We run parcel and grocery depots where pickers lift cartons off the floor all shift, and back strain is our main cause of sick leave. We want a battery-powered waist assist exoskeleton, worn over work clothes, which we will own and repair ourselves.

1. Volume: 200 suits a year, at a price of about 2,500 euros each.
2. Loads: cartons of 15 kg, carried in the hands. From a stoop to upright in about two seconds, the suit gives at least 40 N m of help about the hips.
3. Freedom: the wearer can walk, twist, lean aside and bend to 120 degrees at the hips, at up to 200 degrees a second. This also holds with the suit off or its battery flat.
4. It must never pull anyone past upright, whatever their height and whatever the software does.
5. Two hours of lifting work on one charge. The battery comes out by hand.
6. At most 5 kg. Rigid parts reach no more than 130 mm behind the back and are no wider than 370 mm, because our aisles are narrow.
7. A stop button within the wearer's own reach cuts drive power without relying on software. Releasing it must not restart anything.
8. Fit: about 1,000 mm round the belt line and 480 mm round the leg at the knee, over trousers, adjustable without tools.
9. Place of use: dusty depots at 5 to 35 °C, with an occasional splash on the loading dock. People work side by side, so it must be quiet.
10. Repairs: our fitters have hand tools only. They must be able to change whatever wears in the drive.
11. Maker: a small machine shop with a sewing room. We will pay for two injection moulds at most.

# The design

**What a lift asks of the suit**

1. **Load case.** The hands hold the 15 kg; the suit only helps to raise the trunk. I size for 40 N m at the hip in a 44 degree stoop, where a pull behind the thigh has its shortest lever, about 120 mm. That needs 40 / 0.12 = 333 N.

**Pulling from behind instead of turning the hip**

2. **Two cords from a winch behind the pelvis to cuffs at the knees.** Motors at the hips with thigh bars would stand outside the widest part of the body, past 370 mm, and need two drives at this price. Elastic bands are cheap, but they resist every bend, which works against need 3. Cords go slack, and webbing leaves twist and side lean free.

3. **One motor, one shaft, a spool at each end.** The guide rollers that lead the cords out are 264 mm apart, in line with the cuffs, so the cords hardly pull the legs sideways. One motor also serves the price. The cost is that both cords wind equally. A loop of 8 mm shock cord at each cuff evens them out: with one foot forward, I estimate 260 and 160 N.

**Torque from motor to hip**

4. **Spool of 40 mm winding diameter.** The motor gives 0.44 N m rated and 0.55 peak. Through 21.8:1 at 88 % that is 8.4 and 10.5 N m. The cords pull 8.4 / 0.02 = 420 N, or 50 N m at the hip. A 60 mm spool would give only 34 N m.

5. **Two planetary stages in one 66-tooth ring.** One stage gives 4.67:1 and about 12 N m at the hip. Three give 102:1 and 66 mm/s of cord; a 44 degree lift takes 120 mm, so it would use nearly the whole two seconds, and the winch would hardly turn backward. Two give 147 rpm, or 308 mm/s. The suns have 18 teeth because the 12 mm shaft passes through them; with 15 teeth the root would be 12.5 mm, leaving no wall.

6. **Gear materials.** The first planets are acetal, for quiet running. Second planets and suns are case-hardened 16MnCr5, and the ring is hard-anodised 7075.

7. **Shaft, keys and bearings.** At peak torque one 4 x 4 x 18 key carries 1,750 N on 14 x 1.5 mm, or 83 MPa. If one cord is unhooked, the other takes all 525 N. The overhung spool then loads the left outer bearing with about 930 N, within a 6001's static rating of about 2.4 kN. A third 6001 in the gear cover locates the shaft; the outer two float.

**Letting go again**

8. **No brake, and gears that run backward.** At 0.8 m/s of cord the rotor turns at 871 rad/s and makes 48 V. Up to there the winch pays out freely. Above it, a chopper feeds a 25 ohm resistor on the back plate with 92 W. A diode keeps this current out of the battery.

9. **Slack cord must not jump its groove.** A guard stands 0.5 mm off the wound cord, and a rubber roller presses the turns down, so the spool pushes slack out.

**Never past upright**

10. **A mechanical end stop.** The shaft needs more than one turn, so a plain block won't do. A keyed driver picks up two loose dogs, then a paddle that lands on rubber. This gives 1,146 degrees, or 400 mm of cord. The wearer stands upright, lets the winch reach its stop, and pulls each cord snug through a cleat. The pull then ends at his own height. Peak torque presses the wind-in buffer with 339 N on 13 x 13.7 mm, or 1.9 MPa.

**Carrying the pull into the body**

11. **Back plate of 6 mm 5052 aluminium.** The peak pull bends its 100 mm neck with about 56 N m, and 56,000 / 600 mm³ is 93 MPa. At 4 mm it would be 210 MPa, past yield. A flap 150 mm wide spreads the pressure over a 10 mm foam pad.

12. **Cuffs closed by hook tape.** At peak torque one cuff sees about 310 N with one foot forward, and all 525 N if the other cord is unhooked. 65 mm of grip would be sure of only 300 N, so each tab grips over 115 mm: 300 x 115 / 65 = 530 N. A polypropylene stiffener spreads the pull.

**Two moulds, no more**

13. **Moulds for the end cap and the box.** One cap fits both ends, so its mould makes 400 a year. Guards, lid, battery tray and pods are nylon powder prints, which need no tools.

**Power, stop button and leads**

14. **Six 18650 cells, 21.6 V and 3.5 Ah.** That is 76 Wh. The pack lies under a lid with a latch that a fingertip lifts.

15. **Stop button with two contacts.** One opens the motor's supply; the other drops a latch that only the start key sets.

16. **Leads.** No lead crosses a turning joint. Motor and encoder leads pass from box to tube through slit grommets, in 16 mm holes that pass their plugs. The back sensor's lead has three slack bights beside the spine strap, so it never takes the strap's load.

**Making**

- Plate: laser cut, bent three times, drilled, countersunk, anodised.
- Tube, bulkheads, housings and spools: turned 6061. Saddles: milled 6061.
- Steel gears: turned, hobbed, hardened, ground. Ring: turned and broached.
- Dogs, paddle and stop block: laser cut from 7075.
- Harness and cuffs: cut and sewn.
- Bought: motor, encoder, bearings, bushes, cord, cleats, hooks, buckles, battery, button.

**Assembly and service**

1. Build the rotor, fitting the front bearing before the first sun, whose teeth don't pass its bore.
2. Screw the ring to the motor and put in the first stage. Key the output carrier, with its planets, to the shaft, slide both in, and close with the gear cover.
3. Add driver, dogs and paddle; slide the drive into the tube.
4. Screw on the saddles, then the stop block and bulkheads.
5. Fit the guards. Lead each cord's tail out, then key on the wound spool.
6. Fit pinch rollers and caps, and screw the winch to the plate from the wearer's side.
7. Fit resistor, box, board and tray.
8. Sew the harness round the plate's slots, put in the battery, fit the cuffs, and set the cords.

To change a cord: untie it at its cleat, then take out three cap screws, the pinch roller's pin and one spool screw.

To change a pressed part: take the winch off the plate, undo steps 6 to 2 as far as that part, and slide in its ready-pressed spare. Once the winch is back, set both cords anew, as the spools may now stand at another turn from the stop.

**Check against the brief**

- Volume: the processes suit 200 a year. Price: not costed; one motor, two moulds and printed covers serve it, but parts and labour must be added up against the 2,500 euros before release.
- 40 N m: met in the 44 degree stoop, with 50 N m at rated torque. Deeper down the cords lie round the buttocks; to be tested. Holding only the 15 kg and the suit with a level trunk would take about 11.5 N m at the shaft, over even the peak of 10.5, and the trunk's own weight comes on top, so the wearer's back must give the rest.
- Two-second lift: met for 44 degrees, with 120 mm of cord at up to 308 mm/s. Brisk lifts outrun the help.
- Freedom: 0.8 m/s over the upright lever of 190 mm is 240 degrees a second, so the speed is met. Bending to 120 degrees takes about 280 of the 400 mm. Gear drag is to be tested, and so are walking, twisting and leaning aside with both cords on one shaft. With the suit off the need is missed: nothing winds the cords back in, so they hang slack after a bend and could trip him. A light elastic on each leg must gather up to 280 mm of cord; where it runs and what holds it have to be worked out, and its pull has to be tested.
- Never past upright: missed for now. The stop ends the pull at upright if the cords are set as described, but a wearer who sets them before the winch has reached its stop defeats it. A tilt switch on the back plate must, without software, hold the motor to a current that only winds in slack while the trunk is upright. That current and the circuit have to be worked out; the angle needs tests, and squats may lose help.
- Two hours: 76 Wh at an estimated mean of 30 W is 2.5 hours; to be tested. Battery out by hand: met.
- Mass: 3.6 kg by estimate, perhaps 4.1; to be weighed.
- Size: met. Depth is 1.5 + 10 + 6 + 44.9 + 40 = 102 mm; width is 302 mm over the caps, and about 335 mm from the left cap to the hand control on the right of the belt. The cuffs, stiffened only by a 1 mm plastic sheet, flex and are not counted; they measure about 415 mm across both legs.
- Stop button: met in hardware. Its reach, on the box's right side, is to be tested.
- Fit: the sizes are met. The cuff measures 477 mm inside its liner, and its joint opens for the last 3 mm. The belt's webbing runs about 1,050 mm round, outside the padding, and draws in at the buckle. The range of adjustment is to be tested.
- Dust, splash, temperature and noise: to be tested. O-rings and sealed bearings close the motor room, except at the leads' slit grommet, which must be sealed; the box is only covered.
- Repairs: met. Cords, rollers and battery are changed singly. The suns, the bushes of the second planets and stop dogs, and the rotor's bearings are press fits, which hand tools can't change. We therefore supply them as ready-pressed spares (rotor with shield, both carriers with their pins, planets, stop driver with its pin, dogs) that fitters slide in, at a higher price than loose parts. Straps are sewn round the plate, so a new one means unpicking.
- Maker: the limit of two moulds is met, with end cap and box. Turning, milling and sewing suit the shop; whatever it can't do of the gear cutting, hardening, grinding, laser cutting, anodising and printing must be bought in, and counts toward the price.

Weak spots for now:

- The flap presses the sacrum with about 600 N at rated pull, by estimate. Wearer trials must set the highest level of help.
- The tabs' 530 N is scaled up from a shorter grip, and barely passes the 525 N of one cord alone at peak torque. That pull needs 114 of the 115 mm, and a thicker leg leaves less grip. The tabs must become longer, or the peak torque lower, and the tabs must be pull-tested.
- Cords yanked right out load the shaft with an estimated 52 N m, which puts about 410 MPa on a key, near the yield point of its C45 steel. A softer payout buffer or longer keys must bring that down; this needs a test on the first drive.

The model that follows still lacks the tilt switch, the slack elastics, the longer tabs or lower peak torque, the softer payout buffer or longer keys, and the seal at the leads' grommet. The suit can't be released before all five are in.

design.py (build123d, millimetres) builds the pieces and their assembly, and ends with product, the parts list, where each made piece names the folder of its shop programs. Its other words: bodies: what moves as one, the first standing still; joins: how the copies of a body hold; joints: a tree, each at 0 in the pose drawn; holds_by: the pair that keeps a setting, or hand, or load; flexible: thin and springy; stops: copies that meet at the end of a range; couples: gears, screws, belts and cables; followers: pushed along until they touch; cables: drawn only; order: each copy with the way it comes from, and how far; show: about six seconds of the product at work; stands: false if it is held, hung or bolted down; mounted: what a wall, door or bench holds; slack: loose by nature, but captive; hosted: borne by the machine named in part_of; pushed: stays until it is moved on; part_of: the larger machine; yearly: how many are made in a year; spec: the ratings, loads, sizes and flows of such a product; drives: what moves each axis; tools: tool points with their payload. Part 1 of 4:

FILE: design.py
"""Waist assist lifting exoskeleton: a textile harness with a winch behind the pelvis, which draws two cords to the knee cuffs."""

from dataclasses import dataclass, replace
from functools import cache
from math import acos, atan2, ceil, cos, degrees, hypot, pi, radians, sin, tan

from build123d import *


UP = (Align.CENTER, Align.CENTER, Align.MIN)
DOWN = (Align.CENTER, Align.CENTER, Align.MAX)

HIP = (0, 0, 455)
WINCH = (200, 0, 635)  # middle of the drive's axis
STOOP = 38  # slope of the back plate
WINCH_LIFT = 20  # the drive's axis above the plane of the plate
BACK = Pos(WINCH) * Rot(0, STOOP, 0) * Pos(0, 0, -WINCH_LIFT)  # outer face of the plate; x runs down the spine

# ---- Back plate: a flat under the box, two wings for the straps, a flap for the saddles
PLATE_T, PLATE_BEND_R = 6, 6  # the neck between wings and flap bears 56 N m of the peak pull with 93 MPa
PLATE_TOP, PLATE_HALF = -177, 50
FLAP_AT, FLAP_BEND, FLAP_LONG, FLAP_HALF, FLAP_FLARE = -61, 28, 50, 75, 12  # it spreads the pull over the back of the pelvis
WING_BEND, WING_END = 40, -70
SLOT_WIDE, SLOT_BAR, SLOT_PLAY = 5, 7, 2  # webbing slots, the bar that the webbing goes round
PIVOT = PLATE_T + PLATE_BEND_R
FLAP = BACK * Pos(FLAP_AT, 0, -PIVOT) * Rot(0, FLAP_BEND, 0) * Pos(0, 0, PIVOT)
WING = BACK * Pos(0, -PLATE_HALF, -PIVOT) * Rot(WING_BEND, 0, 0) * Pos(0, 0, PIVOT)  # the left one


# ---- Straps and pads are cut flat, and shown as they lie on the wearer
@dataclass(frozen=True)
class Band:
    """A strip along x, with its middle surface at z = 0. A fold is (flat run before it, angle toward -z, radius, slant of its line)."""

    thick: float
    width: float
    folds: tuple
    last: float  # the flat run after the last fold
    corners: tuple = ()  # (x, y, radius) of a shaped blank

    def zones(self):
        """Where each fold starts and ends on the centre line."""
        x, out = 0, []
        for run, angle, radius, slant in self.folds:
            out.append((x + run, x := x + run + abs(radians(angle)) * radius / cos(radians(slant))))
        return out

    def flats(self):
        marks = [0, *(x for zone in self.zones() for x in zone)]
        return list(zip(marks[::2], [*marks[1::2], marks[-1] + self.last]))

    @property
    def length(self):
        return self.flats()[-1][1]

    def curl(self, k, share=1):
        """Takes the blank through a share of fold k."""
        _, angle, radius, slant = self.folds[k]
        line, ahead = Vector(sin(radians(slant)), cos(radians(slant))), Vector(cos(radians(slant)), -sin(radians(slant)))
        centre = Vector(self.zones()[k][0], 0, -radius if angle > 0 else radius)
        return Pos(centre) * Location((0, 0, 0), line, angle * share) * Pos(-centre - ahead * abs(radians(angle)) * radius * share)

    def lay(self, k):
        """Takes the blank to flat k."""
        return self.lay(k - 1) * self.curl(k - 1) if k else Location()

    def spot(self, k, share=0.5, along=0):
        """A place on the centre line of flat k."""
        k %= len(self.folds) + 1
        start, end = self.flats()[k]
        return self.lay(k) * Pos(start + (end - start) * share + along)

    def layer(self, thick, width, lift):
        """Another band that lies parallel to this one, with its middle lifted by so much."""
        folds, drift, before = [], 0, 0
        for run, angle, radius, slant in self.folds:
            folds.append((run + drift * (tan(radians(slant)) - before), angle, radius + (lift if angle > 0 else -lift), slant))
            drift, before = drift + lift * radians(angle) * sin(radians(slant)), tan(radians(slant))
        return Band(thick, width, tuple(folds), self.last - drift * before)

    def other_hand(self):
        return replace(self, folds=tuple((run, angle, radius, -slant) for run, angle, radius, slant in self.folds), corners=tuple((x, -y, r) for x, y, r in self.corners[::-1]))

    def backward(self):
        runs = [self.last, *(fold[0] for fold in self.folds[::-1])]
        return Band(self.thick, self.width, tuple((run, *fold[1:]) for run, fold in zip(runs, self.folds[::-1])), runs[-1])

    def then(self, other):
        """This band running on into another."""
        if not other.folds:
            return replace(self, last=self.last + other.last)
        (run, *turn), *rest = other.folds
        return replace(self, folds=(*self.folds, (self.last + run, *turn), *rest), last=other.last)

    def blank(self):
        half = self.width / 2
        return rounded(self.corners or ((0, -half, 0), (self.length, -half, 0), (self.length, half, 0), (0, half, 0)))


def rounded(corners):
    """A face within corners (x, y, radius)."""
    with BuildSketch(mode=Mode.PRIVATE) as outline:
        Polygon(*[corner[:2] for corner in corners], align=None)
        for x, y, radius in corners:
            if radius:
                fillet(outline.vertices().sort_by_distance((x, y, 0))[0], radius)
    return outline.face()


def draped(band):
    """The band as it lies: each flat is extruded, each fold lofted through its sections."""
    blank, reach = band.blank(), band.width + 1
    slants = [0, *(tan(radians(fold[3])) for fold in band.folds), 0]
    rule = lambda x, k: [(x - reach * slants[k], -reach), (x + reach * slants[k], reach)]
    edge = lambda x, k: sorted((Vector(point) for point in blank.outer_wire().intersect(Edge.make_line(*rule(x, k)))), key=lambda point: point.Y)
    flats, half, solids = band.flats(), Vector(0, 0, band.thick / 2), []
    for k, (start, end) in enumerate(flats):
        box = blank.bounding_box()
        side = lambda x, j: [(x + y * slants[j], y) for y in (box.min.Y - 0.1, box.max.Y + 0.1)]
        window = Face(Wire.make_polygon([*side(start - 99 * (k == 0), k), *side(end + 99 * (k == len(band.folds)), k + 1)[::-1]]))
        solids.append(band.lay(k) * Pos(-half) * Solid.extrude(blank.intersect(window).face(), half * 2))
        if k < len(band.folds):
            span = flats[k + 1][0] - end
            steps = max(ceil(abs(band.folds[k][1]) / 10), ceil(span / 12), 3)
            ends = [edge(end + span * i / steps, k + 1) for i in range(steps + 1)]
            solids.append(Solid.make_loft([band.lay(k) * band.curl(k, i / steps) * Wire.make_polygon([p[0] - half, p[-1] - half, p[-1] + half, p[0] + half]) for i, p in enumerate(ends)]))
    faces = [(face, face.bounding_box().center()) for solid in solids for face in solid.faces()]
    skin = [face for face, middle in faces if sum((middle - other).length < 0.001 for _, other in faces) == 1]
    with BuildPart() as strap:
        add(Solid(Shell(skin)), clean=False)
    return strap.part


def across(place):
    """The same place on the wearer's right."""
    plane = Plane(place)
    flip = lambda v: (v.X, -v.Y, v.Z)
    return Plane(flip(plane.origin), flip(plane.x_dir), flip(plane.z_dir)).location


WEB_T = 1.5
EYE_LAP, EYE_RAMP, EYE_R, TAIL_GAP = 16, 30, 4, 0.2


def eye(width, bar_t, bar_wide, gap=0):
    """A strap's end that turns up round a bar, comes back over it and is sewn down on itself with three bar tacks."""
    ramp = (bar_t - gap - 2 * EYE_R * (1 - cos(radians(EYE_RAMP)))) / sin(radians(EYE_RAMP))
    return Band(WEB_T, width, ((0, -180, (bar_t + WEB_T) / 2, 0), (bar_wide + 0.5, -EYE_RAMP, EYE_R, 0), (ramp, EYE_RAMP, EYE_R, 0)), EYE_LAP)


def tailed(band, folds, last):
    """A band that is reeved round a buckle's bar to set its length; the loose tail lies back over so many of its folds."""
    turn = replace(eye(band.width, BAR_T, BAR_WIDE, TAIL_GAP), last=0)
    back = band.backward().layer(WEB_T, band.width, WEB_T + TAIL_GAP)
    tail = Band(WEB_T, band.width, tuple((run, -angle, radius, -slant) for run, angle, radius, slant in back.folds[:folds]), last)
    return band.then(replace(turn, last=turn.spot(-1).position.X)).then(tail)


def hung(band, place, k=3):
    """Puts a band so that flat k starts at that place; flat 3 is the one after an eye."""
    return place * band.spot(k, 0).inverse()


def reeved(band):
    """A band whose start goes round a bar of the plate."""
    return eye(band.width, PLATE_T, SLOT_BAR).backward().then(band)


# ---- Buckles: acetal, with bars for the webbing
BAR_T, BAR_WIDE, RAIL, RAIL_T, LOCK_SPAN, BUCKLE_SPAN, CHEST_SPAN = 3, 5, 4, 6, 16, 48, 38
UNDER_PLATE = -PLATE_T - WEB_T / 2
ON_BAR = (WEB_T + BAR_T) / 2

# ---- Waist belt: two padded wings, with webbing from the plate to the front buckle
BELT_SLOT, BELT_SKEW, BELT_T = (-111, -22), 19, 5
BELT_RUN = Band(WEB_T, 38, ((40, 6, 70, 5), (30, 24, 85, 11), (53, 16, 45, -4), (48, 25, 50, -9), (17, 38, 50, -22), (48, 7, 60, -15), (11, 29, 40, -13)), 34)
BELT_START = WING * Pos(*BELT_SLOT, UNDER_PLATE) * Rot(0, 0, -90 - BELT_SKEW)
BELT_WEB = tailed(reeved(BELT_RUN), 2, 42)
BELT_SINK, BELT_ROOT = (WEB_T + BELT_T) / 2, 24
BELT_WING = replace(Band(BELT_T, 76, (), BELT_ROOT).then(replace(BELT_RUN, folds=BELT_RUN.folds[:5], last=46).layer(BELT_T, 76, -BELT_SINK)), corners=(
    (10, -28, 0), (150, -30, 300), (300, -24, 300), (358, -23, 10), (358, 23, 10), (280, 24, 120), (225, 31, 200), (95, 42, 90), (-11, 31, 0)))
BELT_FRONT = BELT_START * BELT_RUN.spot(-1, 1)
KEEPER = Band(WEB_T, 42, ((2, 90, 2.5, 0), (38.5, 90, 2.5, 0)), 2)
KEEPER_RISE = 3.5

# ---- Seat straps: from the belt's side, under the buttock and up the groin to a ladder lock on a tab
SEAT_RUN = Band(WEB_T, 25, ((91, 19, 85, 4), (30, 27, 70, -24), (25, 41, 70, -41), (46, 65, 35, -31), (17, 48, 35, 7), (23, 83, 35, 58), (31, 69, 35, -25)), 10)
SEAT = tailed(SEAT_RUN, 0, 50)
SEAT_TAB = eye(SEAT_RUN.width, BAR_T, BAR_WIDE).backward().then(Band(WEB_T, SEAT_RUN.width, ((42, -60, 20, -42),), 40))
SEAT_START = BELT_START * BELT_RUN.spot(3) * Pos(13, -8, -BELT_T - WEB_T) * Rot(0, 0, 89)
SEAT_LOCK = SEAT_START * SEAT_RUN.spot(-1, 1, LOCK_SPAN / 2)
SEAT_TAB_AT = hung(SEAT_TAB, SEAT_LOCK * Pos(LOCK_SPAN / 2))

# ---- Spine strap: two lengths of webbing, joined by a ladder lock; the spare length is rolled up
SPINE_START = BACK * Pos(PLATE_TOP + SLOT_BAR, 0, WEB_T / 2) * Rot(0, 0, 180)
SPINE_RUN = Band(WEB_T, 50, ((42, 7, 60, 0), (30, -3, 60, 0)), 32)
SPINE_TAIL = Band(WEB_T, 50, ((0, -180, ON_BAR, 0), (6, 30, 8, 0), (42, -180, 11, 0), (2, -180, 9.4, 0), (2, -180, 7.8, 0), (2, -180, 6.2, 0)), 4)
SPINE_EYE = eye(SPINE_RUN.width, PLATE_T, SLOT_BAR).backward()
SPINE_LOW = replace(SPINE_EYE, folds=tuple((run, -angle, *rest) for run, angle, *rest in SPINE_EYE.folds)).then(SPINE_RUN).then(SPINE_TAIL)
SPINE_LOCK = SPINE_START * SPINE_RUN.spot(-1, 1) * Pos(LOCK_SPAN / 2)
SPINE_TOP = eye(SPINE_RUN.width, BAR_T, BAR_WIDE).backward().then(Band(WEB_T, SPINE_RUN.width, ((66, 11, 100, 0),), 46))
SPINE_TOP_AT = hung(SPINE_TOP, SPINE_LOCK * Pos(LOCK_SPAN / 2))

# ---- Yoke between the shoulder blades; its x runs to the wearer's left, its y down the spine
YOKE_T, YOKE_MID, YOKE_WING, YOKE_BEND = 4, 54, 56, (28, 25, 0)
YOKE = Band(YOKE_T, 120, ((YOKE_WING, *YOKE_BEND), (YOKE_MID, *YOKE_BEND)), YOKE_WING)
YOKE_SIDE = ((27, -2, 40), (YOKE.length / 2, -64, 16), (YOKE.length / 2 - 4, -116, 14))
YOKE = replace(YOKE, corners=(*[(YOKE.length / 2 + x, y, r) for x, y, r in YOKE_SIDE], (YOKE.length / 2, -104, 120), *[(YOKE.length / 2 - x, y, r) for x, y, r in YOKE_SIDE[::-1]])[::-1])
YOKE_TIP = SPINE_TOP_AT * SPINE_TOP.spot(-1, 0) * Pos(0, 0, -(WEB_T + YOKE_T) / 2)
YOKE_AT = YOKE_TIP * Rot(0, 0, 90) * YOKE.spot(1).inverse()

# ---- Shoulder straps: padded, with load webbing down their faces to a ladder lock under the arm
SHOULDER_T = 5
SHOULDER = Band(SHOULDER_T, 52, ((56, 50, 30, 33), (72, 11, 105, 11), (46, 50, 30, 32), (48, 4, 100, 7), (21, 61, 22, 32), (48, 69, 22, -45)), 36)
SHOULDER_EDGE = ((14, 15, 8), (110, 26, 300), (290, 24, 400), (SHOULDER.length, 16, 8))
SHOULDER = replace(SHOULDER, corners=(*[(x, -y, r) for x, y, r in SHOULDER_EDGE], *SHOULDER_EDGE[::-1]))
SHOULDER_AT = YOKE_AT * YOKE.spot(2, 0) * Pos(-7, -54, (YOKE_T + SHOULDER_T) / 2) * Rot(0, 0, -57)
FACING_LIFT, FACING_FROM = (SHOULDER_T + WEB_T) / 2, 22
FACING_RUN = replace(SHOULDER.layer(WEB_T, 25, FACING_LIFT), last=33)
FACING = Band(WEB_T, FACING_RUN.width, (), -FACING_FROM).then(FACING_RUN).then(eye(FACING_RUN.width, BAR_T, BAR_WIDE))
FACING_START = SHOULDER_AT * Pos(0, 0, FACING_LIFT)
SLEEVE_R, RIB_SLEEVE_R = SHOULDER_T / 2 + WEB_T, 1.5 * WEB_T + TAIL_GAP / 2
SLEEVE = Band(WEB_T, 24, ((23, 180, SLEEVE_R, 0), (46.6, 180, SLEEVE_R, 0)), 23)  # elastic loop round the strap
SHOULDER_KEEPER = replace(KEEPER, width=20, folds=(KEEPER.folds[0], (FACING_RUN.width + 0.5, *KEEPER.folds[1][1:])))  # a bridge over the webbing, on top of the shoulder

# ---- Rib straps, from the plate's upper corners to the shoulder straps, and the chest strap between these
RIB_SLOT, RIB_SKEW = (-159, -24), 36
RIB_RUN = Band(WEB_T, 25, ((64, 17, 65, 24), (23, 4, 60, -38), (19, 14, 50, -62), (33, 16, 30, -62), (34, 62, 25, -61)), 42)
RIB = tailed(reeved(RIB_RUN), 1, 30)
RIB_START = WING * Pos(*RIB_SLOT, UNDER_PLATE) * Rot(0, 0, -90 - RIB_SKEW)
RIB_SLEEVE = Band(WEB_T, 12, ((11.5, 180, RIB_SLEEVE_R, 0), (23.6, 180, RIB_SLEEVE_R, 0)), 11.5)
CHEST_RUN = Band(WEB_T, 20, ((34, -29, 35, -12),), 59)
CHEST = tailed(CHEST_RUN, 0, 52)
CHEST_START = FACING_START * FACING_RUN.spot(5) * Pos(0, 0, WEB_T) * Rot(0, 0, -112) * Pos(-12)

# ---- Lumbar pad: closed-cell EVA foam under spacer mesh, which stands out past the edges of the flap
PAD_T, PAD_COVER_T, PAD_FROM, PAD_R, PAD_BRIM = 10, 1.5, -156, 15, 4
PAD_EARLY = (PAD_R + PAD_T / 2 - PLATE_BEND_R) * tan(radians(FLAP_BEND / 2))  # its fold is wider than the plate's
PAD_RUN = Band(PAD_T, 2 * (FLAP_HALF + PAD_BRIM), ((FLAP_AT - PAD_EARLY - PAD_FROM, FLAP_BEND, PAD_R, 0),), FLAP_LONG + PAD_BRIM - PAD_EARLY)
PAD_AT, PAD_COVER_LIFT = BACK * Pos(PAD_FROM, 0, -PLATE_T - PAD_T / 2), -(PAD_T + PAD_COVER_T) / 2


def pad_layer(thick, lift):
    band = PAD_RUN.layer(thick, PAD_RUN.width, lift)
    neck = band.flats()[1][0] + 2
    side = ((0, PLATE_HALF - 2, 8), (neck, PLATE_HALF - 2, 0), (neck + 4, band.width / 2, 10), (band.length, band.width / 2, 16))
    return replace(band, corners=(*[(x, -y, r) for x, y, r in side], *side[::-1]))


LUMBAR, LUMBAR_COVER = pad_layer(PAD_T, 0), pad_layer(PAD_COVER_T, PAD_COVER_LIFT)

# ---- Knee cuffs: a padded liner, a stiffener and a grey shell of loop velour, which rise to a peak behind the knee
CORD_Y, CORD_D = 132, 3
CUFF = Pos(-73, -CORD_Y, 75.1) * Rot(0, -10, 0)  # the left one; z runs up the leg
CUFF_R, CUFF_SIDE, CUFF_BACK, BINDING = 60, 34, 22, 6
JOINT_ANGLE, JOINT_FLAT, JOINT_GAP = 45, 6, 1  # the cuff opens under its tab
JOINT_X, JOINT_Y = (JOINT_FLAT * f(radians(JOINT_ANGLE)) for f in (cos, sin))
LINER_T, STIFFENER_T, SHELL_T = 3, 1, 1
CUFF_FOLDS = (((JOINT_FLAT - JOINT_GAP) / 2, 90 - JOINT_ANGLE), (CUFF_BACK - JOINT_Y, 90), (CUFF_SIDE, 90), (CUFF_BACK, 90), (CUFF_SIDE - JOINT_X, JOINT_ANGLE))
CUFF_RUN = Band(LINER_T, 130, tuple((run, angle, CUFF_R, 0) for run, angle in CUFF_FOLDS), (JOINT_FLAT - JOINT_GAP) / 2)
CUFF_START = CUFF * Pos(CUFF_SIDE / 2 - JOINT_X, -CUFF_BACK / 2) * Rot(0, 0, JOINT_ANGLE) * Pos((JOINT_FLAT + JOINT_GAP) / 2, -CUFF_R) * Rot(90, 0, 0)
CUFF_LOWER = ((0, -26, 0), (0.12, -20, 300), (0.41, -36, 300), (0.62, -72, 180), (0.89, -31, 100), (1, -26, 0))  # share of the girth, height, radius
CUFF_UPPER = ((1, 72, 0), (0.89, 65, 100), (0.62, 16, 160), (0.39, 62, 200), (0.24, 72, 120), (0.12, 108, 22), (0, 72, 0))
STIFFENER_LIFT = (LINER_T + STIFFENER_T) / 2
SHELL_LIFT = LINER_T / 2 + STIFFENER_T + SHELL_T / 2
PATCH_LIFT = SHELL_LIFT + (SHELL_T + WEB_T) / 2


def cuff_layer(thick, lift, border):
    band = CUFF_RUN.layer(thick, CUFF_RUN.width, lift)
    return replace(band, corners=(*[(share * band.length, y + border, r) for share, y, r in CUFF_LOWER], *[(share * band.length, y - border, r) for share, y, r in CUFF_UPPER]))


LINER, STIFFENER, SHELL = cuff_layer(LINER_T, 0, 0), cuff_layer(STIFFENER_T, STIFFENER_LIFT, BINDING + 4), cuff_layer(SHELL_T, SHELL_LIFT, BINDING)
TAB_TIP, TAB_ROOT = 25, 34  # hook tape: 48 of its length are sewn down behind the joint, and 115 grip the velour ahead of it, which holds 530 N, more than the peak pull of one cord alone
TAB = Band(WEB_T, 66, ((4, TAB_TIP, CUFF_R + PATCH_LIFT, 0), (CUFF_SIDE - JOINT_X, JOINT_ANGLE, CUFF_R + PATCH_LIFT, 0), (JOINT_FLAT, TAB_ROOT, CUFF_R + PATCH_LIFT, 0)), 8, ((0, -31, 3), (163, -17, 6), (163, 42, 6), (0, 36, 3)))
TAB_AT = CUFF * Pos(-CUFF_SIDE / 2, -CUFF_BACK / 2) * Rot(0, 0, -TAB_TIP) * Pos(0, -CUFF_R - PATCH_LIFT) * Rot(90, 0, 0) * Pos(-4)
PANEL = Band(WEB_T, 80, ((2, 26, CUFF_R + PATCH_LIFT, 0),), 2, ((0, -52, 0), (33, -43, 0), (33, 36, 0), (0, 28, 0)))  # loop tape, just ahead of the tab's tip
PANEL_AT = CUFF * Pos(-CUFF_SIDE / 2, -CUFF_BACK / 2) * Rot(0, 0, -60) * Pos(0, -CUFF_R - PATCH_LIFT) * Rot(90, 0, 0) * Pos(-2)
RING_WIRE, RING_WIDE, RING_LONG, HOOK_WIRE, HOOK_LONG, HOOK_WIDE, GATE_WIRE = BAR_T, 25, 18, 4, 36, 14, 1.5
LOOP_RUN, LOOP_FROM = 58, 46
RING_LOOP = Band(WEB_T, 20, (), LOOP_RUN).then(eye(20, RING_WIRE, 3))
RING_LOOP_AT = CUFF * Plane((CUFF_R + CUFF_SIDE / 2 + PATCH_LIFT, 0, LOOP_FROM), (0, 0, 1), (1, 0, 0)).location
RING_BAR = (RING_LOOP_AT * Pos(LOOP_RUN, 0, ON_BAR)).position

# ---- From each cuff's ring to its cord: a snap hook, a loop of shock cord and a cleat, measured from the ring's bar
# A loop gives 10 at 130 N, and 1 more for each 3 N. With one foot forward and the thighs 10 degrees apart, the two cords then share the rated pull as 260 and 160 N
SHOCK_D, SHOCK_LONG, HOOK_BEND = 8, 85, 6.5
HOOK_FROM = RING_LONG - (RING_WIRE + HOOK_WIRE) / 2
SHOCK_FROM = HOOK_FROM + HOOK_LONG - (HOOK_WIRE + SHOCK_D) / 2
# The wearer stands, lets the winch run to its stop and pulls each tail snug through its cleat, so that the pull ends when he is upright; a knot keeps the tail from running out
CLEAT_AT, CLEAT_LONG, CLEAT_WIDE, CLEAT_T, CLEAT_EYE_T, CLEAT_SLANT = SHOCK_FROM + SHOCK_LONG, 36, 16, 8, 4, 18
CLEAT_MOUTH = Pos(0, 0, CLEAT_AT + CLEAT_LONG) * Rot(-CLEAT_SLANT, 0, 0)
TAIL_ENDS = [Pos(side * 17, 0, CLEAT_AT - 70) for side in (1, -1)]  # each tail lies on the thigh, inboard of its loop

# ---- Drive. Its z runs along the axis to the wearer's right
ROLLER_CLOCK = 60
DRIVE = Pos(WINCH) * Rot(-90, 0, 0) * Rot(0, 0, ROLLER_CLOCK)
ENDS = (DRIVE * Rot(180, 0, 0), DRIVE)  # left, right
SCREW_ANGLES, SADDLE_ANGLES, AXIAL_ANGLES, LEAD_ANGLE = (60, 180, 300), (60, 180), (0, 120, 240), 158
TUBE_D, TUBE_BORE, TUBE_LAND, TUBE_END, SLIDE = 80, 76, 74, 112, 0.06
CORE_D = TUBE_BORE - SLIDE  # all that slides into the tube
SADDLE_Z, SADDLE_WIDE, SADDLE_R, SADDLE_ARC, SADDLE_HEEL, SADDLE_TOE, SADDLE_HOLES, SADDLE_THREAD = 40, 14, 44.5, (-49, 97), -38, 10, (-31, -19), 15
FOOT, _, RISE = (round(v, 2) for v in (FLAP.inverse() * Pos(WINCH)).position)  # the axis over the flap
FOOT_ANGLE = 90 + STOOP + FLAP_BEND - ROLLER_CLOCK
LEAD_Z, MOTOR_LEAD, SIGNAL_LEAD, MOTOR_SHIFT, SIGNAL_SHIFT = 84, 5.5, 3, 1.8, -2.9  # two leads side by side
LEAD_HOLE, TUBE_GRIP = 16, 3  # shield, tube and box pass the motor's plug, JST VH 3-way, and the grommets are slit

# Two planetary stages in one ring, packed with grease
MODULE, SUN_TEETH, PLANET_TEETH, BACKLASH, PRESSURE_ANGLE = 1, 18, 24, 0.08, 20
RING_TEETH = SUN_TEETH + 2 * PLANET_TEETH
STAGE = 1 + RING_TEETH / SUN_TEETH
ORBIT = MODULE * (SUN_TEETH + PLANET_TEETH) / 2
SUN_TIP, PLANET_TIP, RING_TIP = MODULE * (SUN_TEETH + 2), MODULE * (PLANET_TEETH + 2), MODULE * (RING_TEETH - 1.6)
SUN_FACE, SUN_HUB, SUN_HUB_D, PRESS = 8, 4, 15, 0.04
FAST_BORE, SLOW_BORE = 12.5, 12.1  # the first sun clears the spool shaft, the second runs on it in grease
PIN_D, PIN_PRESS, BUSH_D, BUSH_LONG, FAST_FACE, SLOW_FACE = 5, 0.02, 8, 8, 6, 7
PIN_SEAT, PIN_JOURNAL, PIN_HEAD, PIN_LONG = PIN_D + 0.01, PIN_D - 0.04, (7, 1), 11.6  # the second planets' pins stop on their heads, and run free in the bushes' fitted H7 bore
CARRIER_D, CARRIER_T, WINDOW_D, WINDOW_R, HUB_D = 52, 4, 11, 18, 20
GEAR_FACE, FAST_Z, CARRIER_Z, SLOW_Z, OUTPUT_Z, HUB_Z, GRUB_Z = -2, -8.3, -12.5, -20.3, -25, -44.5, -39
SPIGOT_D, SPIGOT_PLAY, RING_FROM, RING_TO, RING_SCREW_IN, RING_WAIST_D, RING_WAIST = 70, 0.08, -34, 7, 5, 74, (-24, -3)
SHAFT_D, SHAFT_END, KEY, KEY_LONG, KEY_DEEP, KEYWAY_TO = 12, 128.3, 4, 18, 2.5, 7.8  # keys to DIN 6885; one of them bears the whole peak torque with 83 MPa

# Motor: frameless, bonded into its housing
STATOR_D, STATOR_BORE, STACK, COIL_D, COIL_OUT = 60, 36, (14, 34), 56, 5.5
ROTOR_D, ROTOR_SEAT, ROTOR_Z, ROTOR_END, GLUE = 35, 22, (13, 35), 56.5, 0.04
ROTOR_BEARING, FRONT_Z, REAR_Z = (20, 32, 7), -0.5, 41  # 6804, sealed
HOUSING_END, SHIELD_END, SHIELD_D, SHIELD_SCREW_R, END_PLAY, LEAD_R, LEAD_HOLE_R = 46, 50, 73, 33.5, 0.25, 25, 27
HEAD_ANGLE, HEAD_SCREWS, HEAD_T = 270, ((23, -8), (23, 8)), 5
ENCODER_RING, ENCODER_Z = (18, 32, 5), SHIELD_END + 1  # it stops on a shoulder of the rotor shaft
MOTOR_RATED, MOTOR_PEAK, MOTOR_RPM, EFFICIENCY = 0.44, 0.55, 3200, 0.88  # at 8 A and 10 A
VOLTS = 21.6

# Ends: bulkhead, spool, guard and cap
SPOOL_BEARING, WEB_Z, BULKHEAD_FROM, FLANGE_END, BULKHEAD_END, RECESS_D, CAP_SEAT = (12, 28, 8), 106, 102, 113.5, 121, 66, 75  # 6001, sealed
BEARING_Z = WEB_Z - SPOOL_BEARING[2]
CLIP_D, CLIP_T, CLIP_GROOVE = 11.5, 1, 1.1  # DIN 471
# A third 6001 in the gear cover carries and locates the shaft beside the gears, where it then bows 0.01; the outer two float
MIDDLE_Z = HUB_Z - CLIP_T - SPOOL_BEARING[2]
BORE_CLIP_D, BORE_CLIP_T, BORE_CLIP_GROOVE = 29.4, 1.2, 1.3  # DIN 472
O_RING_BORE, O_RING, O_RING_Z, O_GROOVE_D, O_GROOVE_WIDE = 73, 1.5, 104.2, 73.6, 2  # squeezed by a fifth
TUBE_SCREW_Z, CAP_SCREW_Z, GUARD_SCREW_R, GUARD_THREAD = 109, 118, 18.5, 7.5  # the guard's threads are blind, so that none passes the O-ring by
WINDING_D, CREST_D, PITCH, GROOVE_WIDE = 40, 40.4, 3.8, 3.15
FLANGE_D = WINDING_D + CORD_D  # flush with the cord, so that the guard stands 0.5 over the turns and keeps them in their groove when slack
ROOT_D = WINDING_D - CORD_D
RELIEF_D = ROOT_D - 0.4
SPOOL_FROM, SPOOL_END, SPOOL_FLANGE, SPOOL_HOLLOW, HUB_END, SPACER_T = 113, 143, 2, 31, SHAFT_END - 0.3, 1  # the washer seats on the shaft's end, so its screw puts no load on spool, bearing or circlip
ANCHOR_ANGLE, ANCHOR_Z, ANCHOR_R, CORD_HOLE, WOUND = 118, SPOOL_FROM + SPOOL_FLANGE + PITCH / 2, 11.5, 3.3, 4.5  # over two turns stay on at full pay-out
KNOT_D, POCKET_D, POCKET_DEEP = 7.2, 7.5, 12  # the cord's end is knotted in a pocket of the spool
ANCHOR_DEEP = ROOT_D / 2 - ANCHOR_R
GUARD_GAP, GUARD_D, GUARD_BASE, GUARD_END, FORK_FROM, FORK_HEEL, OUTLET_ARC, NOTCH_WIDE = 0.5, 50, 3, 145, BULKHEAD_END + 0.3, 116, 42, 49
ROLLER_R, ROLLER_D, ROLLER_LONG, ROLLER_PIN, ROLLER_PIN_Z = 29, 10, 18, (5, 30), 118.3  # the cord sweeps 15 of the roller's length as it winds
OUTLET_FAN, OUTLET_PLAY, ROLLER_WAY, ROLLER_PLAY = (22, 82), 0.7, 30, 0.3  # the directions in which the cord can leave, and the one that the roller goes in from
WEDGE_AT = 14.5  # from the tangent to the blunt tip of the wedge that strips slack cord off the spool
PINCH_D, PINCH_LONG, PINCH_BITE, PINCH_AHEAD, PINCH_CHEEK = 12, 16, 0.6, 10, 11  # a rubber roller presses the turns into their groove just ahead of the tangent, so the spool feeds slack cord out
PINCH_R = (FLANGE_D + PINCH_D) / 2 - PINCH_BITE
CAP_END, CAP_WALL, CAP_EDGE, DIMPLE_D, DIMPLE_DEEP = 151, 2.2, 6, 32, 2.5
DRAFT, SHUT_OFF = 1, 3  # on the walls of caps and box, and where mould halves meet
TAPER = tan(radians(DRAFT))
UPRIGHT, HIP_FLEXION = 44, 120  # the trunk leans by the first, from the hip to the shoulders
HIP_RANGE = (UPRIGHT - HIP_FLEXION, UPRIGHT)
DRILL_POINT = tan(radians(31)) / 2

# End stop, in the tube's left half: the pin of a keyed driver takes up a loose dog, that one a second, and the second a paddle, which lands on a buffer at either side of a block
DOG_ORBIT, DOG_PIN, DOG_PIN_SUNK, DOG_T, DOG_PLAY, DOG_RIM, DOG_LUG, DOG_NECK, DOG_MEETS = 20.5, (6, 10), 0.5, 6, 0.2, 30, 14, 22, 25  # a pin lies in the next lug's notch when it is so many degrees from it
DRIVER_D, DRIVER_NOSE, DRIVER_Z, DRIVER_KEY_Z, DRIVER_WINDOW = 54, 18, -64, -66.5, (12, 18)
DOG_BORE, DOG_Z = HUB_D + 2, [DRIVER_Z - k * (DOG_T + DOG_PLAY) for k in (1, 2)]
DOG_JOURNAL = HUB_D - 0.1  # the dogs' pressed-in bushes run free on its hard coat
PADDLE_T, PADDLE_HUB, PADDLE_BORE, PADDLE_ARC, PADDLE_LUG, PADDLE_NECK, PADDLE_MEETS = 15, 22, 12.2, 8, 9, 23.5, 18
PADDLE_Z = DOG_Z[1] - DOG_PLAY - 0.1 - PADDLE_T
BLOCK_ANGLE, BLOCK_ARC, BLOCK_Z, BLOCK_SCREW_ARC, BUFFER_ARC, BUFFER_R = 120, 16, -93, 9, 36, (24.5, 37.5)  # the peak torque presses the wind-in buffer with 1.9 MPa
PAYOUT_T, PAYOUT_ARC, PAYOUT_R = 20, 74, (BUFFER_R[0], TUBE_BORE / 2)  # the payout buffer lies against the tube, and stops the rotor when the cords are pulled right out
PAYOUT_Z = BLOCK_Z + PADDLE_T - PAYOUT_T
BLOCK_SCREWS = [BLOCK_ANGLE + side * BLOCK_SCREW_ARC for side in (-1, 1)]
PADDLE_RESTS = BLOCK_ARC + BUFFER_ARC + PADDLE_ARC
PADDLE_SWING = 360 - PADDLE_RESTS - (BLOCK_ARC + PAYOUT_ARC + PADDLE_ARC)
WINCH_TURN = 2 * (360 - 2 * DOG_MEETS) + (360 - 2 * PADDLE_MEETS) + PADDLE_SWING  # 400 of cord, which leaves slack for a stride or a squat

# Each contour lists (diameter, z) and, where the corner is broken, its chamfer
TUBE_OUTSIDE = ((TUBE_D, -TUBE_END, 0.3), (TUBE_D, TUBE_END, 0.3))
TUBE_INSIDE = ((TUBE_BORE, -TUBE_END, 0.6), (TUBE_BORE, HOUSING_END), (TUBE_LAND, HOUSING_END), (TUBE_LAND, HOUSING_END + 6), (TUBE_BORE, HOUSING_END + 6), (TUBE_BORE, TUBE_END, 0.6))
WAIST_D, WAIST = 65, (11, 34)
HOUSING_OUTSIDE = ((SPIGOT_D - SPIGOT_PLAY, GEAR_FACE, 0.5), (SPIGOT_D - SPIGOT_PLAY, RING_TO), (CORE_D, RING_TO, 0.3), (CORE_D, WAIST[0]), (WAIST_D, WAIST[0]), (WAIST_D, WAIST[1]), (CORE_D, WAIST[1]), (CORE_D, HOUSING_END, 0.4))
HOUSING_INSIDE = ((29, GEAR_FACE), (29, FRONT_Z), (ROTOR_BEARING[1], FRONT_Z), (ROTOR_BEARING[1], FRONT_Z + ROTOR_BEARING[2], 0.4), (58, FRONT_Z + ROTOR_BEARING[2]), (58, STACK[0]), (STATOR_D, STACK[0]), (STATOR_D, HOUSING_END, 0.5))
SHIELD_LIP = REAR_Z + ROTOR_BEARING[2] + END_PLAY
SHIELD_OUTSIDE = ((37, REAR_Z, 0.3), (37, HOUSING_END - 2), (STATOR_D - 0.03, HOUSING_END - 2, 0.4), (STATOR_D - 0.03, HOUSING_END), (SHIELD_D, HOUSING_END), (SHIELD_D, SHIELD_END, 0.3))
SHIELD_INSIDE = ((ROTOR_BEARING[1], REAR_Z, 0.4), (ROTOR_BEARING[1], SHIELD_LIP), (27, SHIELD_LIP), (27, SHIELD_END))
ROTOR_FROM = FAST_Z + SUN_FACE
ROTOR_OUTSIDE = ((ROTOR_BEARING[0], ROTOR_FROM, 0.3), (ROTOR_BEARING[0], FRONT_Z + ROTOR_BEARING[2]), (23.5, FRONT_Z + ROTOR_BEARING[2]), (23.5, ROTOR_Z[0]), (ROTOR_SEAT - GLUE, ROTOR_Z[0]), (ROTOR_SEAT - GLUE, REAR_Z, 0.3), (ROTOR_BEARING[0], REAR_Z), (ROTOR_BEARING[0], ENCODER_Z, 0.3), (ENCODER_RING[0] - GLUE, ENCODER_Z), (ENCODER_RING[0] - GLUE, ROTOR_END, 0.4))
ROTOR_INSIDE = ((SUN_HUB_D, ROTOR_FROM, 0.3), (SUN_HUB_D, ROTOR_END))
SUN_OUTSIDE = ((SUN_TIP, 0, 0.3), (SUN_TIP, SUN_FACE, 0.3), (SUN_HUB_D + PRESS, SUN_FACE), (SUN_HUB_D + PRESS, SUN_FACE + SUN_HUB, 0.3))
FAST_SUN_INSIDE, SLOW_SUN_INSIDE = (((bore, 0), (bore, SUN_FACE + SUN_HUB)) for bore in (FAST_BORE, SLOW_BORE))
FAST_OUTSIDE, FAST_INSIDE = ((PLANET_TIP, 0, 0.3), (PLANET_TIP, FAST_FACE, 0.3)), ((PIN_D + 0.1, 0), (PIN_D + 0.1, FAST_FACE))
SLOW_OUTSIDE, SLOW_INSIDE = ((PLANET_TIP, 0, 0.3), (PLANET_TIP, SLOW_FACE, 0.3)), ((BUSH_D, 0), (BUSH_D, SLOW_FACE, 0.3))
CARRIER_OUTSIDE, CARRIER_INSIDE = ((CARRIER_D, 0, 0.3), (CARRIER_D, CARRIER_T, 0.3)), ((SUN_HUB_D, 0), (SUN_HUB_D, CARRIER_T))
PIN_OUTSIDE = ((PIN_HEAD[0], -PIN_HEAD[1], 0.2), (PIN_HEAD[0], 0), (PIN_SEAT, 0), (PIN_SEAT, CARRIER_T), (PIN_JOURNAL, CARRIER_T), (PIN_JOURNAL, PIN_LONG, 0.4))
OUTPUT_OUTSIDE = ((HUB_D, HUB_Z, 0.5), (HUB_D, OUTPUT_Z), (CARRIER_D, OUTPUT_Z, 0.3), (CARRIER_D, OUTPUT_Z + CARRIER_T, 0.3))
OUTPUT_INSIDE = ((SHAFT_D, HUB_Z, 0.4), (SHAFT_D, OUTPUT_Z + CARRIER_T))
TEETH_FROM = OUTPUT_Z + CARRIER_T
RING_OUTSIDE = ((CORE_D, RING_FROM, 0.3), (CORE_D, RING_WAIST[0]), (RING_WAIST_D, RING_WAIST[0]), (RING_WAIST_D, RING_WAIST[1]), (CORE_D, RING_WAIST[1]), (CORE_D, RING_TO, 0.3))
RING_INSIDE = ((SPIGOT_D, RING_FROM, 0.4), (SPIGOT_D, TEETH_FROM), (RING_TIP, TEETH_FROM), (RING_TIP, GEAR_FACE - 0.2), (SPIGOT_D, GEAR_FACE - 0.2), (SPIGOT_D, RING_TO, 0.4))
COVER_FLOOR, COVER_MOUTH, COVER_BOSS, COVER_FROM, BORE_CLIP_Z = -43.5, -25.5, 34, -57, (MIDDLE_Z - BORE_CLIP_GROOVE, MIDDLE_Z)
COVER_OUTSIDE = ((COVER_BOSS, COVER_FROM, 0.5), (COVER_BOSS, -HOUSING_END), (CORE_D, -HOUSING_END, 0.5), (CORE_D, RING_FROM, 0.3), (SPIGOT_D - SPIGOT_PLAY, RING_FROM), (SPIGOT_D - SPIGOT_PLAY, COVER_MOUTH, 0.5))
COVER_INSIDE = ((SPOOL_BEARING[1], COVER_FROM, 0.4), (SPOOL_BEARING[1], BORE_CLIP_Z[0]), (BORE_CLIP_D, BORE_CLIP_Z[0]), (BORE_CLIP_D, MIDDLE_Z), (SPOOL_BEARING[1], MIDDLE_Z), (SPOOL_BEARING[1], MIDDLE_Z + SPOOL_BEARING[2]),
                (24, MIDDLE_Z + SPOOL_BEARING[2]), (24, COVER_FLOOR), (62, COVER_FLOOR), (62, COVER_MOUTH, 0.3))
O_GROOVE = (O_RING_Z - O_GROOVE_WIDE / 2, O_RING_Z + O_GROOVE_WIDE / 2)
BULKHEAD_OUTSIDE = ((43, BEARING_Z - 2.5, 0.5), (43, BULKHEAD_FROM), (CORE_D, BULKHEAD_FROM, 0.3), (CORE_D, O_GROOVE[0]), (O_GROOVE_D, O_GROOVE[0]), (O_GROOVE_D, O_GROOVE[1]), (CORE_D, O_GROOVE[1]), (CORE_D, TUBE_END), (TUBE_D, TUBE_END), (TUBE_D, FLANGE_END), (CAP_SEAT, FLANGE_END), (CAP_SEAT, BULKHEAD_END, 0.5))
BULKHEAD_INSIDE = ((24, BEARING_Z - 2.5), (24, BEARING_Z - 1), (SPOOL_BEARING[1], BEARING_Z - 1), (SPOOL_BEARING[1], WEB_Z, 0.4), (RECESS_D, WEB_Z), (RECESS_D, BULKHEAD_END, 0.4))
CORE = (SPOOL_FROM + SPOOL_FLANGE, SPOOL_END - SPOOL_FLANGE)
SPOOL_OUTSIDE = ((21, WEB_Z + SPACER_T, 0.4), (21, SPOOL_FROM), (FLANGE_D, SPOOL_FROM, 0.3), (FLANGE_D, CORE[0]), (RELIEF_D, CORE[0]), (RELIEF_D, CORE[0] + PITCH), (CREST_D, CORE[0] + PITCH), (CREST_D, CORE[1] - PITCH), (RELIEF_D, CORE[1] - PITCH), (RELIEF_D, CORE[1]), (FLANGE_D, CORE[1]), (FLANGE_D, SPOOL_END, 0.3))
SPOOL_INSIDE = ((SHAFT_D, WEB_Z + SPACER_T), (SHAFT_D, HUB_END), (SPOOL_HOLLOW, HUB_END), (SPOOL_HOLLOW, SPOOL_END, 0.4))
CLIPS = (-BEARING_Z, MIDDLE_Z - CLIP_T, HUB_Z - CLIP_T, BEARING_Z - CLIP_T, PADDLE_Z - DOG_PLAY - CLIP_T)  # the output carrier's hub stops on the third, and the last keeps the end stop together
CLIP_GROOVES = [(z + (CLIP_T - CLIP_GROOVE) / 2, z + (CLIP_T + CLIP_GROOVE) / 2) for z in sorted(CLIPS)]
SHAFT_OUTSIDE = ((SHAFT_D, -SHAFT_END, 0.5), *[corner for a, b in CLIP_GROOVES for corner in ((SHAFT_D, a), (CLIP_D, a), (CLIP_D, b), (SHAFT_D, b))], (SHAFT_D, SHAFT_END, 0.5))
KEY_Z, END_THREAD = (-116.5, (HUB_Z + TEETH_FROM) / 2, 116.5, DRIVER_KEY_Z), (5, 13, 16)  # thread, its depth, the drill's
ROLLER_OUTSIDE, ROLLER_INSIDE = ((ROLLER_D, 0, 0.3), (ROLLER_D, ROLLER_LONG, 0.3)), ((ROLLER_PIN[0] + 0.1, 0), (ROLLER_PIN[0] + 0.1, ROLLER_LONG))
DRIVER_ENDS = (DOG_Z[1] - DOG_PLAY, CLIPS[1] - 0.1)
DRIVER_OUTSIDE = ((DOG_JOURNAL, DRIVER_ENDS[0], 0.5), (DOG_JOURNAL, DRIVER_Z), (DRIVER_D, DRIVER_Z, 0.3), (DRIVER_D, DRIVER_Z + DOG_T, 0.3), (DRIVER_NOSE, DRIVER_Z + DOG_T), (DRIVER_NOSE, DRIVER_ENDS[1], 0.3))
DRIVER_INSIDE = ((SHAFT_D, DRIVER_ENDS[0]), (SHAFT_D, DRIVER_ENDS[1], 0.4))

# The cord leaves the spool at a tangent, and goes over the roller to the ring on the cuff
ROLL = (ROLLER_D + CORD_D) / 2
LEAVE_ANGLE = -degrees(acos((WINDING_D / 2 - ROLL) / ROLLER_R))
PINCH_ANGLE = round(LEAVE_ANGLE) - PINCH_AHEAD
RING_X, RING_Y, _ = (DRIVE.inverse() * Pos(RING_BAR)).position
EXIT_ANGLE = degrees(atan2(RING_Y, RING_X - ROLLER_R) - acos(ROLL / hypot(RING_Y, RING_X - ROLLER_R)))
CORD_WAY = -(Plane(DRIVE * Rot(0, 0, EXIT_ANGLE)).y_dir)  # from the cuff up to the roller
CORD_ENDS = [Plane((RING_BAR.X, side * CORD_Y, RING_BAR.Z), (0, 1, 0), CORD_WAY).location for side in (-1, 1)]


def cord_span(hip):
    """From the hook's pivot to the guide roller, with the trunk raised by so much."""
    return (Pos(HIP) * Rot(0, hip, 0) * Pos(HIP).inverse() * DRIVE * Pos(ROLLER_R, 0, CORD_Y)).position - (CORD_ENDS[1] * Pos(0, 0, RING_LONG)).position


WOUND_IN = -round(degrees((cord_span(0).length - cord_span(UPRIGHT).length) / (WINDING_D / 2)))  # the winch's turn from the stoop to its stop
DOG_SLACK = -WOUND_IN / 4  # left to the paddle and to each pin
PADDLE_ANGLE = BLOCK_ANGLE + PADDLE_RESTS + DOG_SLACK
*DOG_ANGLES, DRIVER_ANGLE = ((PADDLE_ANGLE + PADDLE_MEETS + DOG_SLACK + k * (DOG_MEETS + DOG_SLACK)) % 360 for k in range(3))
DOGS = [Pos(0, 0, z) * Rot(0, 0, angle) for z, angle in zip(DOG_Z, DOG_ANGLES[::-1])]

# ---- Box for battery and board
BOX_X = -99
BOX = BACK * Pos(BOX_X)
BOX_LONG, BOX_WIDE, BOX_CORNER, WALL, FLOOR, BOX_INSET = 92, 124, 16, 2.2, 2.5, 0.8  # at the rim; the floor is smaller by the inset
BOX_SIDE, BOX_END = Pos(0, BOX_WIDE / 2 - BOX_INSET) * Rot(-DRAFT, 0, 0), Pos(BOX_INSET - BOX_LONG / 2) * Rot(0, -DRAFT, 0)
LID_HIGH, LID_SLOPE, LID_EDGE, LID_RIM, LID_SKIRT, LID_PLAY, VISOR = 57.5, 12, 9, 10, 16, 0.3, 6
LID_TOP = Pos(0, 0, LID_HIGH) * Rot(0, -LID_SLOPE, 0)
BARB, LEDGE, CATCH = 1, (1, 24, 54), (-1, 12, 22)  # (end of the box, length, height): the lid hooks under the ledge, and a fingertip lifts its latch off the catch
LATCH_WIDE, LATCH_END, LATCH_LIP, LATCH_SLIT = 28, 15, 4, 1
BOX_SCREWS, BOSS_D, BOSS_HIGH = [(x, y) for x in (-22, 22) for y in (-30, 30)], 9, 6.5
BOX_INSERT, BOARD_INSERT = (4, 5, 6), (3, 4, 4)  # thread, outside, length
BOARD_SCREWS = [(x, y) for x in (-34, 34) for y in (-48, 48)]
BOARD_LONG, BOARD_WIDE, BOARD_CORNER, BOARD_T, BOARD_Z, BOARD_HOLE = 82, 110, 8, 1.6, 9, 3.2
PACK, PACK_X, CUSHION_T, CUSHION_GAP, TRAY_T, LEG_D = (72, 112, 20), -5, 4, 2.8, 1.6, 9  # six 18650 cells, and their protection board along one end; the cushion is soft, open-cell foam
FENCE_HIGH, FENCE_LONG = 14, 84  # at the lower end, where it holds the pack when the lid is off
PACK_AT = LID_TOP * Pos(PACK_X, 0, -WALL - CUSHION_GAP - PACK[2])
PLUG, PLUG_PITCH, PLUG_PLAY = (5.2, 12, 10.2), 5, 0.3  # each half of the XT30 pair, which lies in a trough at the rim and lifts out on its leads
PLUG_AT = PACK_AT * Pos(PACK[0] / 2 + 2 + PLUG_PLAY + PLUG[0] / 2, -14, 7)
BUTTON_AT, BUTTON_D, BUTTON_LONG, BUTTON_TRAVEL = BOX_SIDE * Pos(-1, 0, 20) * Rot(-90, 0, 0), 16, 24, 3
JACK_AT, JACK_D = BOX_SIDE * Pos(-25, 0, 18) * Rot(-90, 0, 0), 8  # for the charger's 5.5 x 2.1 plug
RESISTOR, RESISTOR_AT, RESISTOR_HOLE, RESISTOR_ROOM = (16, 21, 5), (0, 35), (0, 30), (20, 25)  # it lies on the back plate, in a window of the floor
THERMOSTAT, THERMOSTAT_TAB, THERMOSTAT_AT, THERMOSTAT_HOLE = (15.5, 10.2, 4.6), (6.3, 1.3), (-17.25, 43), (-12.5, 43)  # a TO-220 case, on the plate beside the resistor
SOCKETS = {"thermostat": (-11.6, 32.2), "battery": (35, -35), "stop": (12, -45.5), "charge": (22.5, -50.5), "motor": (35, -2), "encoder": (17.5, 48), "sensor": (-26, 36), "control": (-26, 22), "resistor": (-14, 48), "latch": (-13, 39)}
MATED = {"VH": 16.5, "XH": 9.8, "GH": 5.7}  # JST plugs in their upright sockets, over the board
TRAY_WINDOW, TRAY_WINDOW_AT = (16, 30), (10, -38)  # the stop button's leads turn in it
MOTOR_PORT = BOX_SIDE * Pos(20, 0, 24.5) * Rot(-90, 0, 0)

SENSOR_PORT, CONTROL_PORT = (BOX_END * Pos(0, SOCKETS[name][1], 14.5) * Rot(0, -90, 0) for name in ("sensor", "control"))
SENSOR_LEAD_HOLE = 10  # it passes a JST GH plug, and takes a slit grommet
GROMMET_LIP, TIE_WIDE = 1.5, 2.5
BOX_HOLES = [(place, d, WALL + 2) for place, d in ((BUTTON_AT, BUTTON_D + 0.5), (JACK_AT, JACK_D + 0.2), (MOTOR_PORT, LEAD_HOLE), (SENSOR_PORT, SENSOR_LEAD_HOLE), (CONTROL_PORT, SENSOR_LEAD_HOLE))]
BOX_HOLES += [(Pos(*spot, BOSS_HIGH), BOX_INSERT[1], BOSS_HIGH + 1) for spot in BOX_SCREWS] + [(Pos(*spot, BOARD_Z), BOARD_INSERT[1], BOARD_INSERT[2] + 1) for spot in BOARD_SCREWS]

# ---- Pod of the inertial sensor: its base is sewn on the yoke, and two screws hold cover and board
POD = YOKE_TIP * Pos(74, 0, YOKE_T / 2)
POD_PLAN, POD_HIGH, POD_CORNER, POD_WALL, POD_BRIM, POD_BASE, POD_BOSS, POD_PLAY = (48, 28), 14, 6, 1.6, 4, 2, 5, 0.3
SENSOR_BOARD, SENSOR_CORNER, SENSOR_Z, SENSOR_SCREWS, SENSOR_HOLE, SENSOR_SOCKET = (34, 21), 3, 6, ((13, -6.5), (-2, 6.5)), 2.2, (-12, 0)
POD_LEAD_Z = SENSOR_Z + BOARD_T + 2
BIGHTS, BIGHT_R, BIGHT_FROM, BIGHT_Y, BIGHT_Z = 3, 13, -84, (-32, -70), 2  # the lead's slack, measured from the spine strap's ladder lock

# ---- Hand control, in a like pod on the belt's right side: start, less and more help, and three lamps each for help and charge
CONTROL = across(BELT_START * BELT_RUN.spot(3) * Pos(0, 0, KEEPER_RISE + WEB_T / 2))
CONTROL_PLAN, CONTROL_BOARD, CONTROL_SCREWS, CONTROL_SOCKET = (60, 33), (46, 26), ((-13, -9), (19, 1.5)), (-18, 1)
CONTROL_KEYS, KEY_HOLE = [(x, -7.5) for x in (-4, 6, 16)], 4.2
CONTROL_LAMPS, LAMP_HOLE = [(x, 9.2) for x in (-11, -6, -1, 7, 12, 17)], 3.4


# ---- Features that many pieces share
def chamfered(contour):
    """A contour's points, with its chamfers; the first and the last corner meet the end faces."""
    points = []
    for k, (d, z, *size) in enumerate(contour):
        if not size:
            points.append((d, z))
            continue
        for other in (contour[k - 1], contour[(k + 1) % len(contour)]):
            span = hypot((other[0] - d) / 2, other[1] - z)
            points.append((d + (other[0] - d) * size[0] / span, z + (other[1] - z) * size[0] / span))
    return points


def half_section(outside, inside=None):
    """The sketch that a turned piece is revolved from."""
    inside = inside or ((0, outside[0][1]), (0, outside[-1][1]))
    with BuildSketch(mode=Mode.PRIVATE) as section:
        Polygon(*[(d / 2, z) for d, z in chamfered((*outside, *inside[::-1]))], align=None)
    return Plane.XZ * section.face()


def radial(angle, r, z):
    """A place on a cylinder, with z pointing outward."""
    return Rot(0, 0, angle) * Pos(r, 0, z) * Rot(0, 90, 0)


def axial(angle, r, z):
    return Rot(0, 0, angle) * Pos(r, 0, z)


def sector(inner, outer, start, end):
    at = lambda r, angle: (r * cos(radians(angle)), r * sin(radians(angle)))
    arc = lambda r, a, b: Edge.make_three_point_arc(at(r, a), at(r, (a + b) / 2), at(r, b))
    return Face(Wire([arc(outer, start, end), Edge.make_line(at(outer, end), at(inner, end)), arc(inner, end, start), Edge.make_line(at(inner, start), at(outer, start))]))


def flank(teeth, root, tip, thin):
    """(radius, half angle of the tooth) up an involute flank."""
    pitch = MODULE * teeth / 2
    base = pitch * cos(radians(PRESSURE_ANGLE))
    involute = lambda r: tan(acos(min(base / r, 1))) - acos(min(base / r, 1))
    start = max(root, base)
    return [(r, (pi * MODULE / 2 - thin) / 2 / pitch + involute(pitch) - involute(r)) for r in (start + (tip - start) * k / 4 for k in range(5))]


def toothed(teeth, root, tip, thin, turn=0):
    """The outline of a gear, with a tooth on +x."""
    side, edges = flank(teeth, root, tip, thin), []
    for k in range(teeth):
        at = lambda r, angle: (r * cos(angle + radians(turn) + 2 * pi * k / teeth), r * sin(angle + radians(turn) + 2 * pi * k / teeth))
        for hand in (-1, 1):
            edges.append(Edge.make_three_point_arc(*[at(r, hand * half) for r, half in side[::2]]))
            if side[0][0] > root:
                edges.append(Edge.make_line(at(root, hand * side[0][1]), at(side[0][0], hand * side[0][1])))
        edges += [Edge.make_line(at(tip, -side[-1][1]), at(tip, side[-1][1])), Edge.make_line(at(root, side[0][1]), at(root, 2 * pi / teeth - side[0][1]))]
    return Face(Wire(edges))


def spur(teeth):
    return toothed(teeth, MODULE * (teeth / 2 - 1.25), MODULE * (teeth / 2 + 1.05), BACKLASH)


def keyway():
    """Through a hub, toward +x."""
    return Pos(KEYWAY_TO / 2) * Face.make_rect(KEYWAY_TO, KEY)


CLEAR = {3: 3.4, 4: 4.5, 5: 5.5}
SINK_M3 = 6.9
SINK_M4, SINK_M5 = 9.2, 11.4
DRIVER_WINDOWS = [axial(DRIVER_ANGLE + 60 * k, DRIVER_WINDOW[1], DRIVER_Z) for k in range(1, 6)]
CAP_SCREWS = [radial(angle, TUBE_D / 2 - TAPER * (CAP_SCREW_Z - FLANGE_END), CAP_SCREW_Z) for angle in SCREW_ANGLES]


# ---- Frame
def slot_place(centre, skew):
    """On the wing: where the webbing's bar begins, with x along the strap."""
    return Pos(centre) * Rot(0, 0, -90 - skew)


WING_SLOTS = ((slot_place(BELT_SLOT, BELT_SKEW), BELT_RUN.width + SLOT_PLAY), (slot_place(RIB_SLOT, RIB_SKEW), RIB_RUN.width + SLOT_PLAY))
SPINE_SLOT = (Pos(PLATE_TOP + SLOT_BAR) * Rot(0, 0, 180), SPINE_RUN.width + SLOT_PLAY)
PLATE_WINDOW = ((-157, 36), (-131, 36), (-131, 20), (-92, 20))
SADDLE_SCREWS = [(FOOT + x, y) for x in SADDLE_HOLES for y in (-SADDLE_Z, SADDLE_Z)]
UNDERSIDE = Pos(0, 0, -PLATE_T) * Rot(180, 0, 0)  # these screws are sunk, so that no head lies under the pad
SADDLE_PLACES, BOX_PLACES = [BACK.inverse() * FLAP * Pos(spot) * UNDERSIDE for spot in SADDLE_SCREWS], [Pos(BOX_X) * Pos(spot) * UNDERSIDE for spot in BOX_SCREWS]
RESISTOR_PLACE, THERMOSTAT_PLACE = (Pos(BOX_X) * Pos(spot) for spot in (RESISTOR_HOLE, THERMOSTAT_HOLE))


def webbing_slot(place, long):
    return place * Pos(-SLOT_WIDE / 2) * rounded([(x * SLOT_WIDE / 2, y * long / 2, 1) for x, y in ((-1, -1), (1, -1), (1, 1), (-1, 1))])


def plate_wing():
    """The left one, with a lobe round each slot."""
    lobes = [(place * Pos(SLOT_BAR, side * (long / 2 + 6))).position for place, long in WING_SLOTS[::-1] for side in (-1, 1)]
    with BuildSketch(mode=Mode.PRIVATE) as wing:
        add(rounded([(PLATE_TOP, 0, 0), (PLATE_TOP, -12, 6), *[(p.X, p.Y, 3) for p in lobes], (WING_END, -8, 4), (WING_END, 0, 0)]))
        add([webbing_slot(*slot) for slot in WING_SLOTS], mode=Mode.SUBTRACT)
    return wing.face()


def plate_middle():
    with BuildSketch(mode=Mode.PRIVATE) as middle:
        with Locations((PLATE_TOP, 0)):
            Rectangle(FLAP_AT - PLATE_TOP, 2 * PLATE_HALF, align=(Align.MIN, Align.CENTER))
        add(webbing_slot(*SPINE_SLOT), mode=Mode.SUBTRACT)
        add(rounded([*[(x, -y, 6) for x, y in PLATE_WINDOW], *[(x, y, 6) for x, y in PLATE_WINDOW[::-1]]]), mode=Mode.SUBTRACT)
    return middle.face()


def plate_flap():
    side = ((0, PLATE_HALF, 0), (3, PLATE_HALF, 3), (FLAP_FLARE, FLAP_HALF, 8), (FLAP_LONG, FLAP_HALF, 12))
    return rounded([*[(x, -y, r) for x, y, r in side], *side[::-1]])
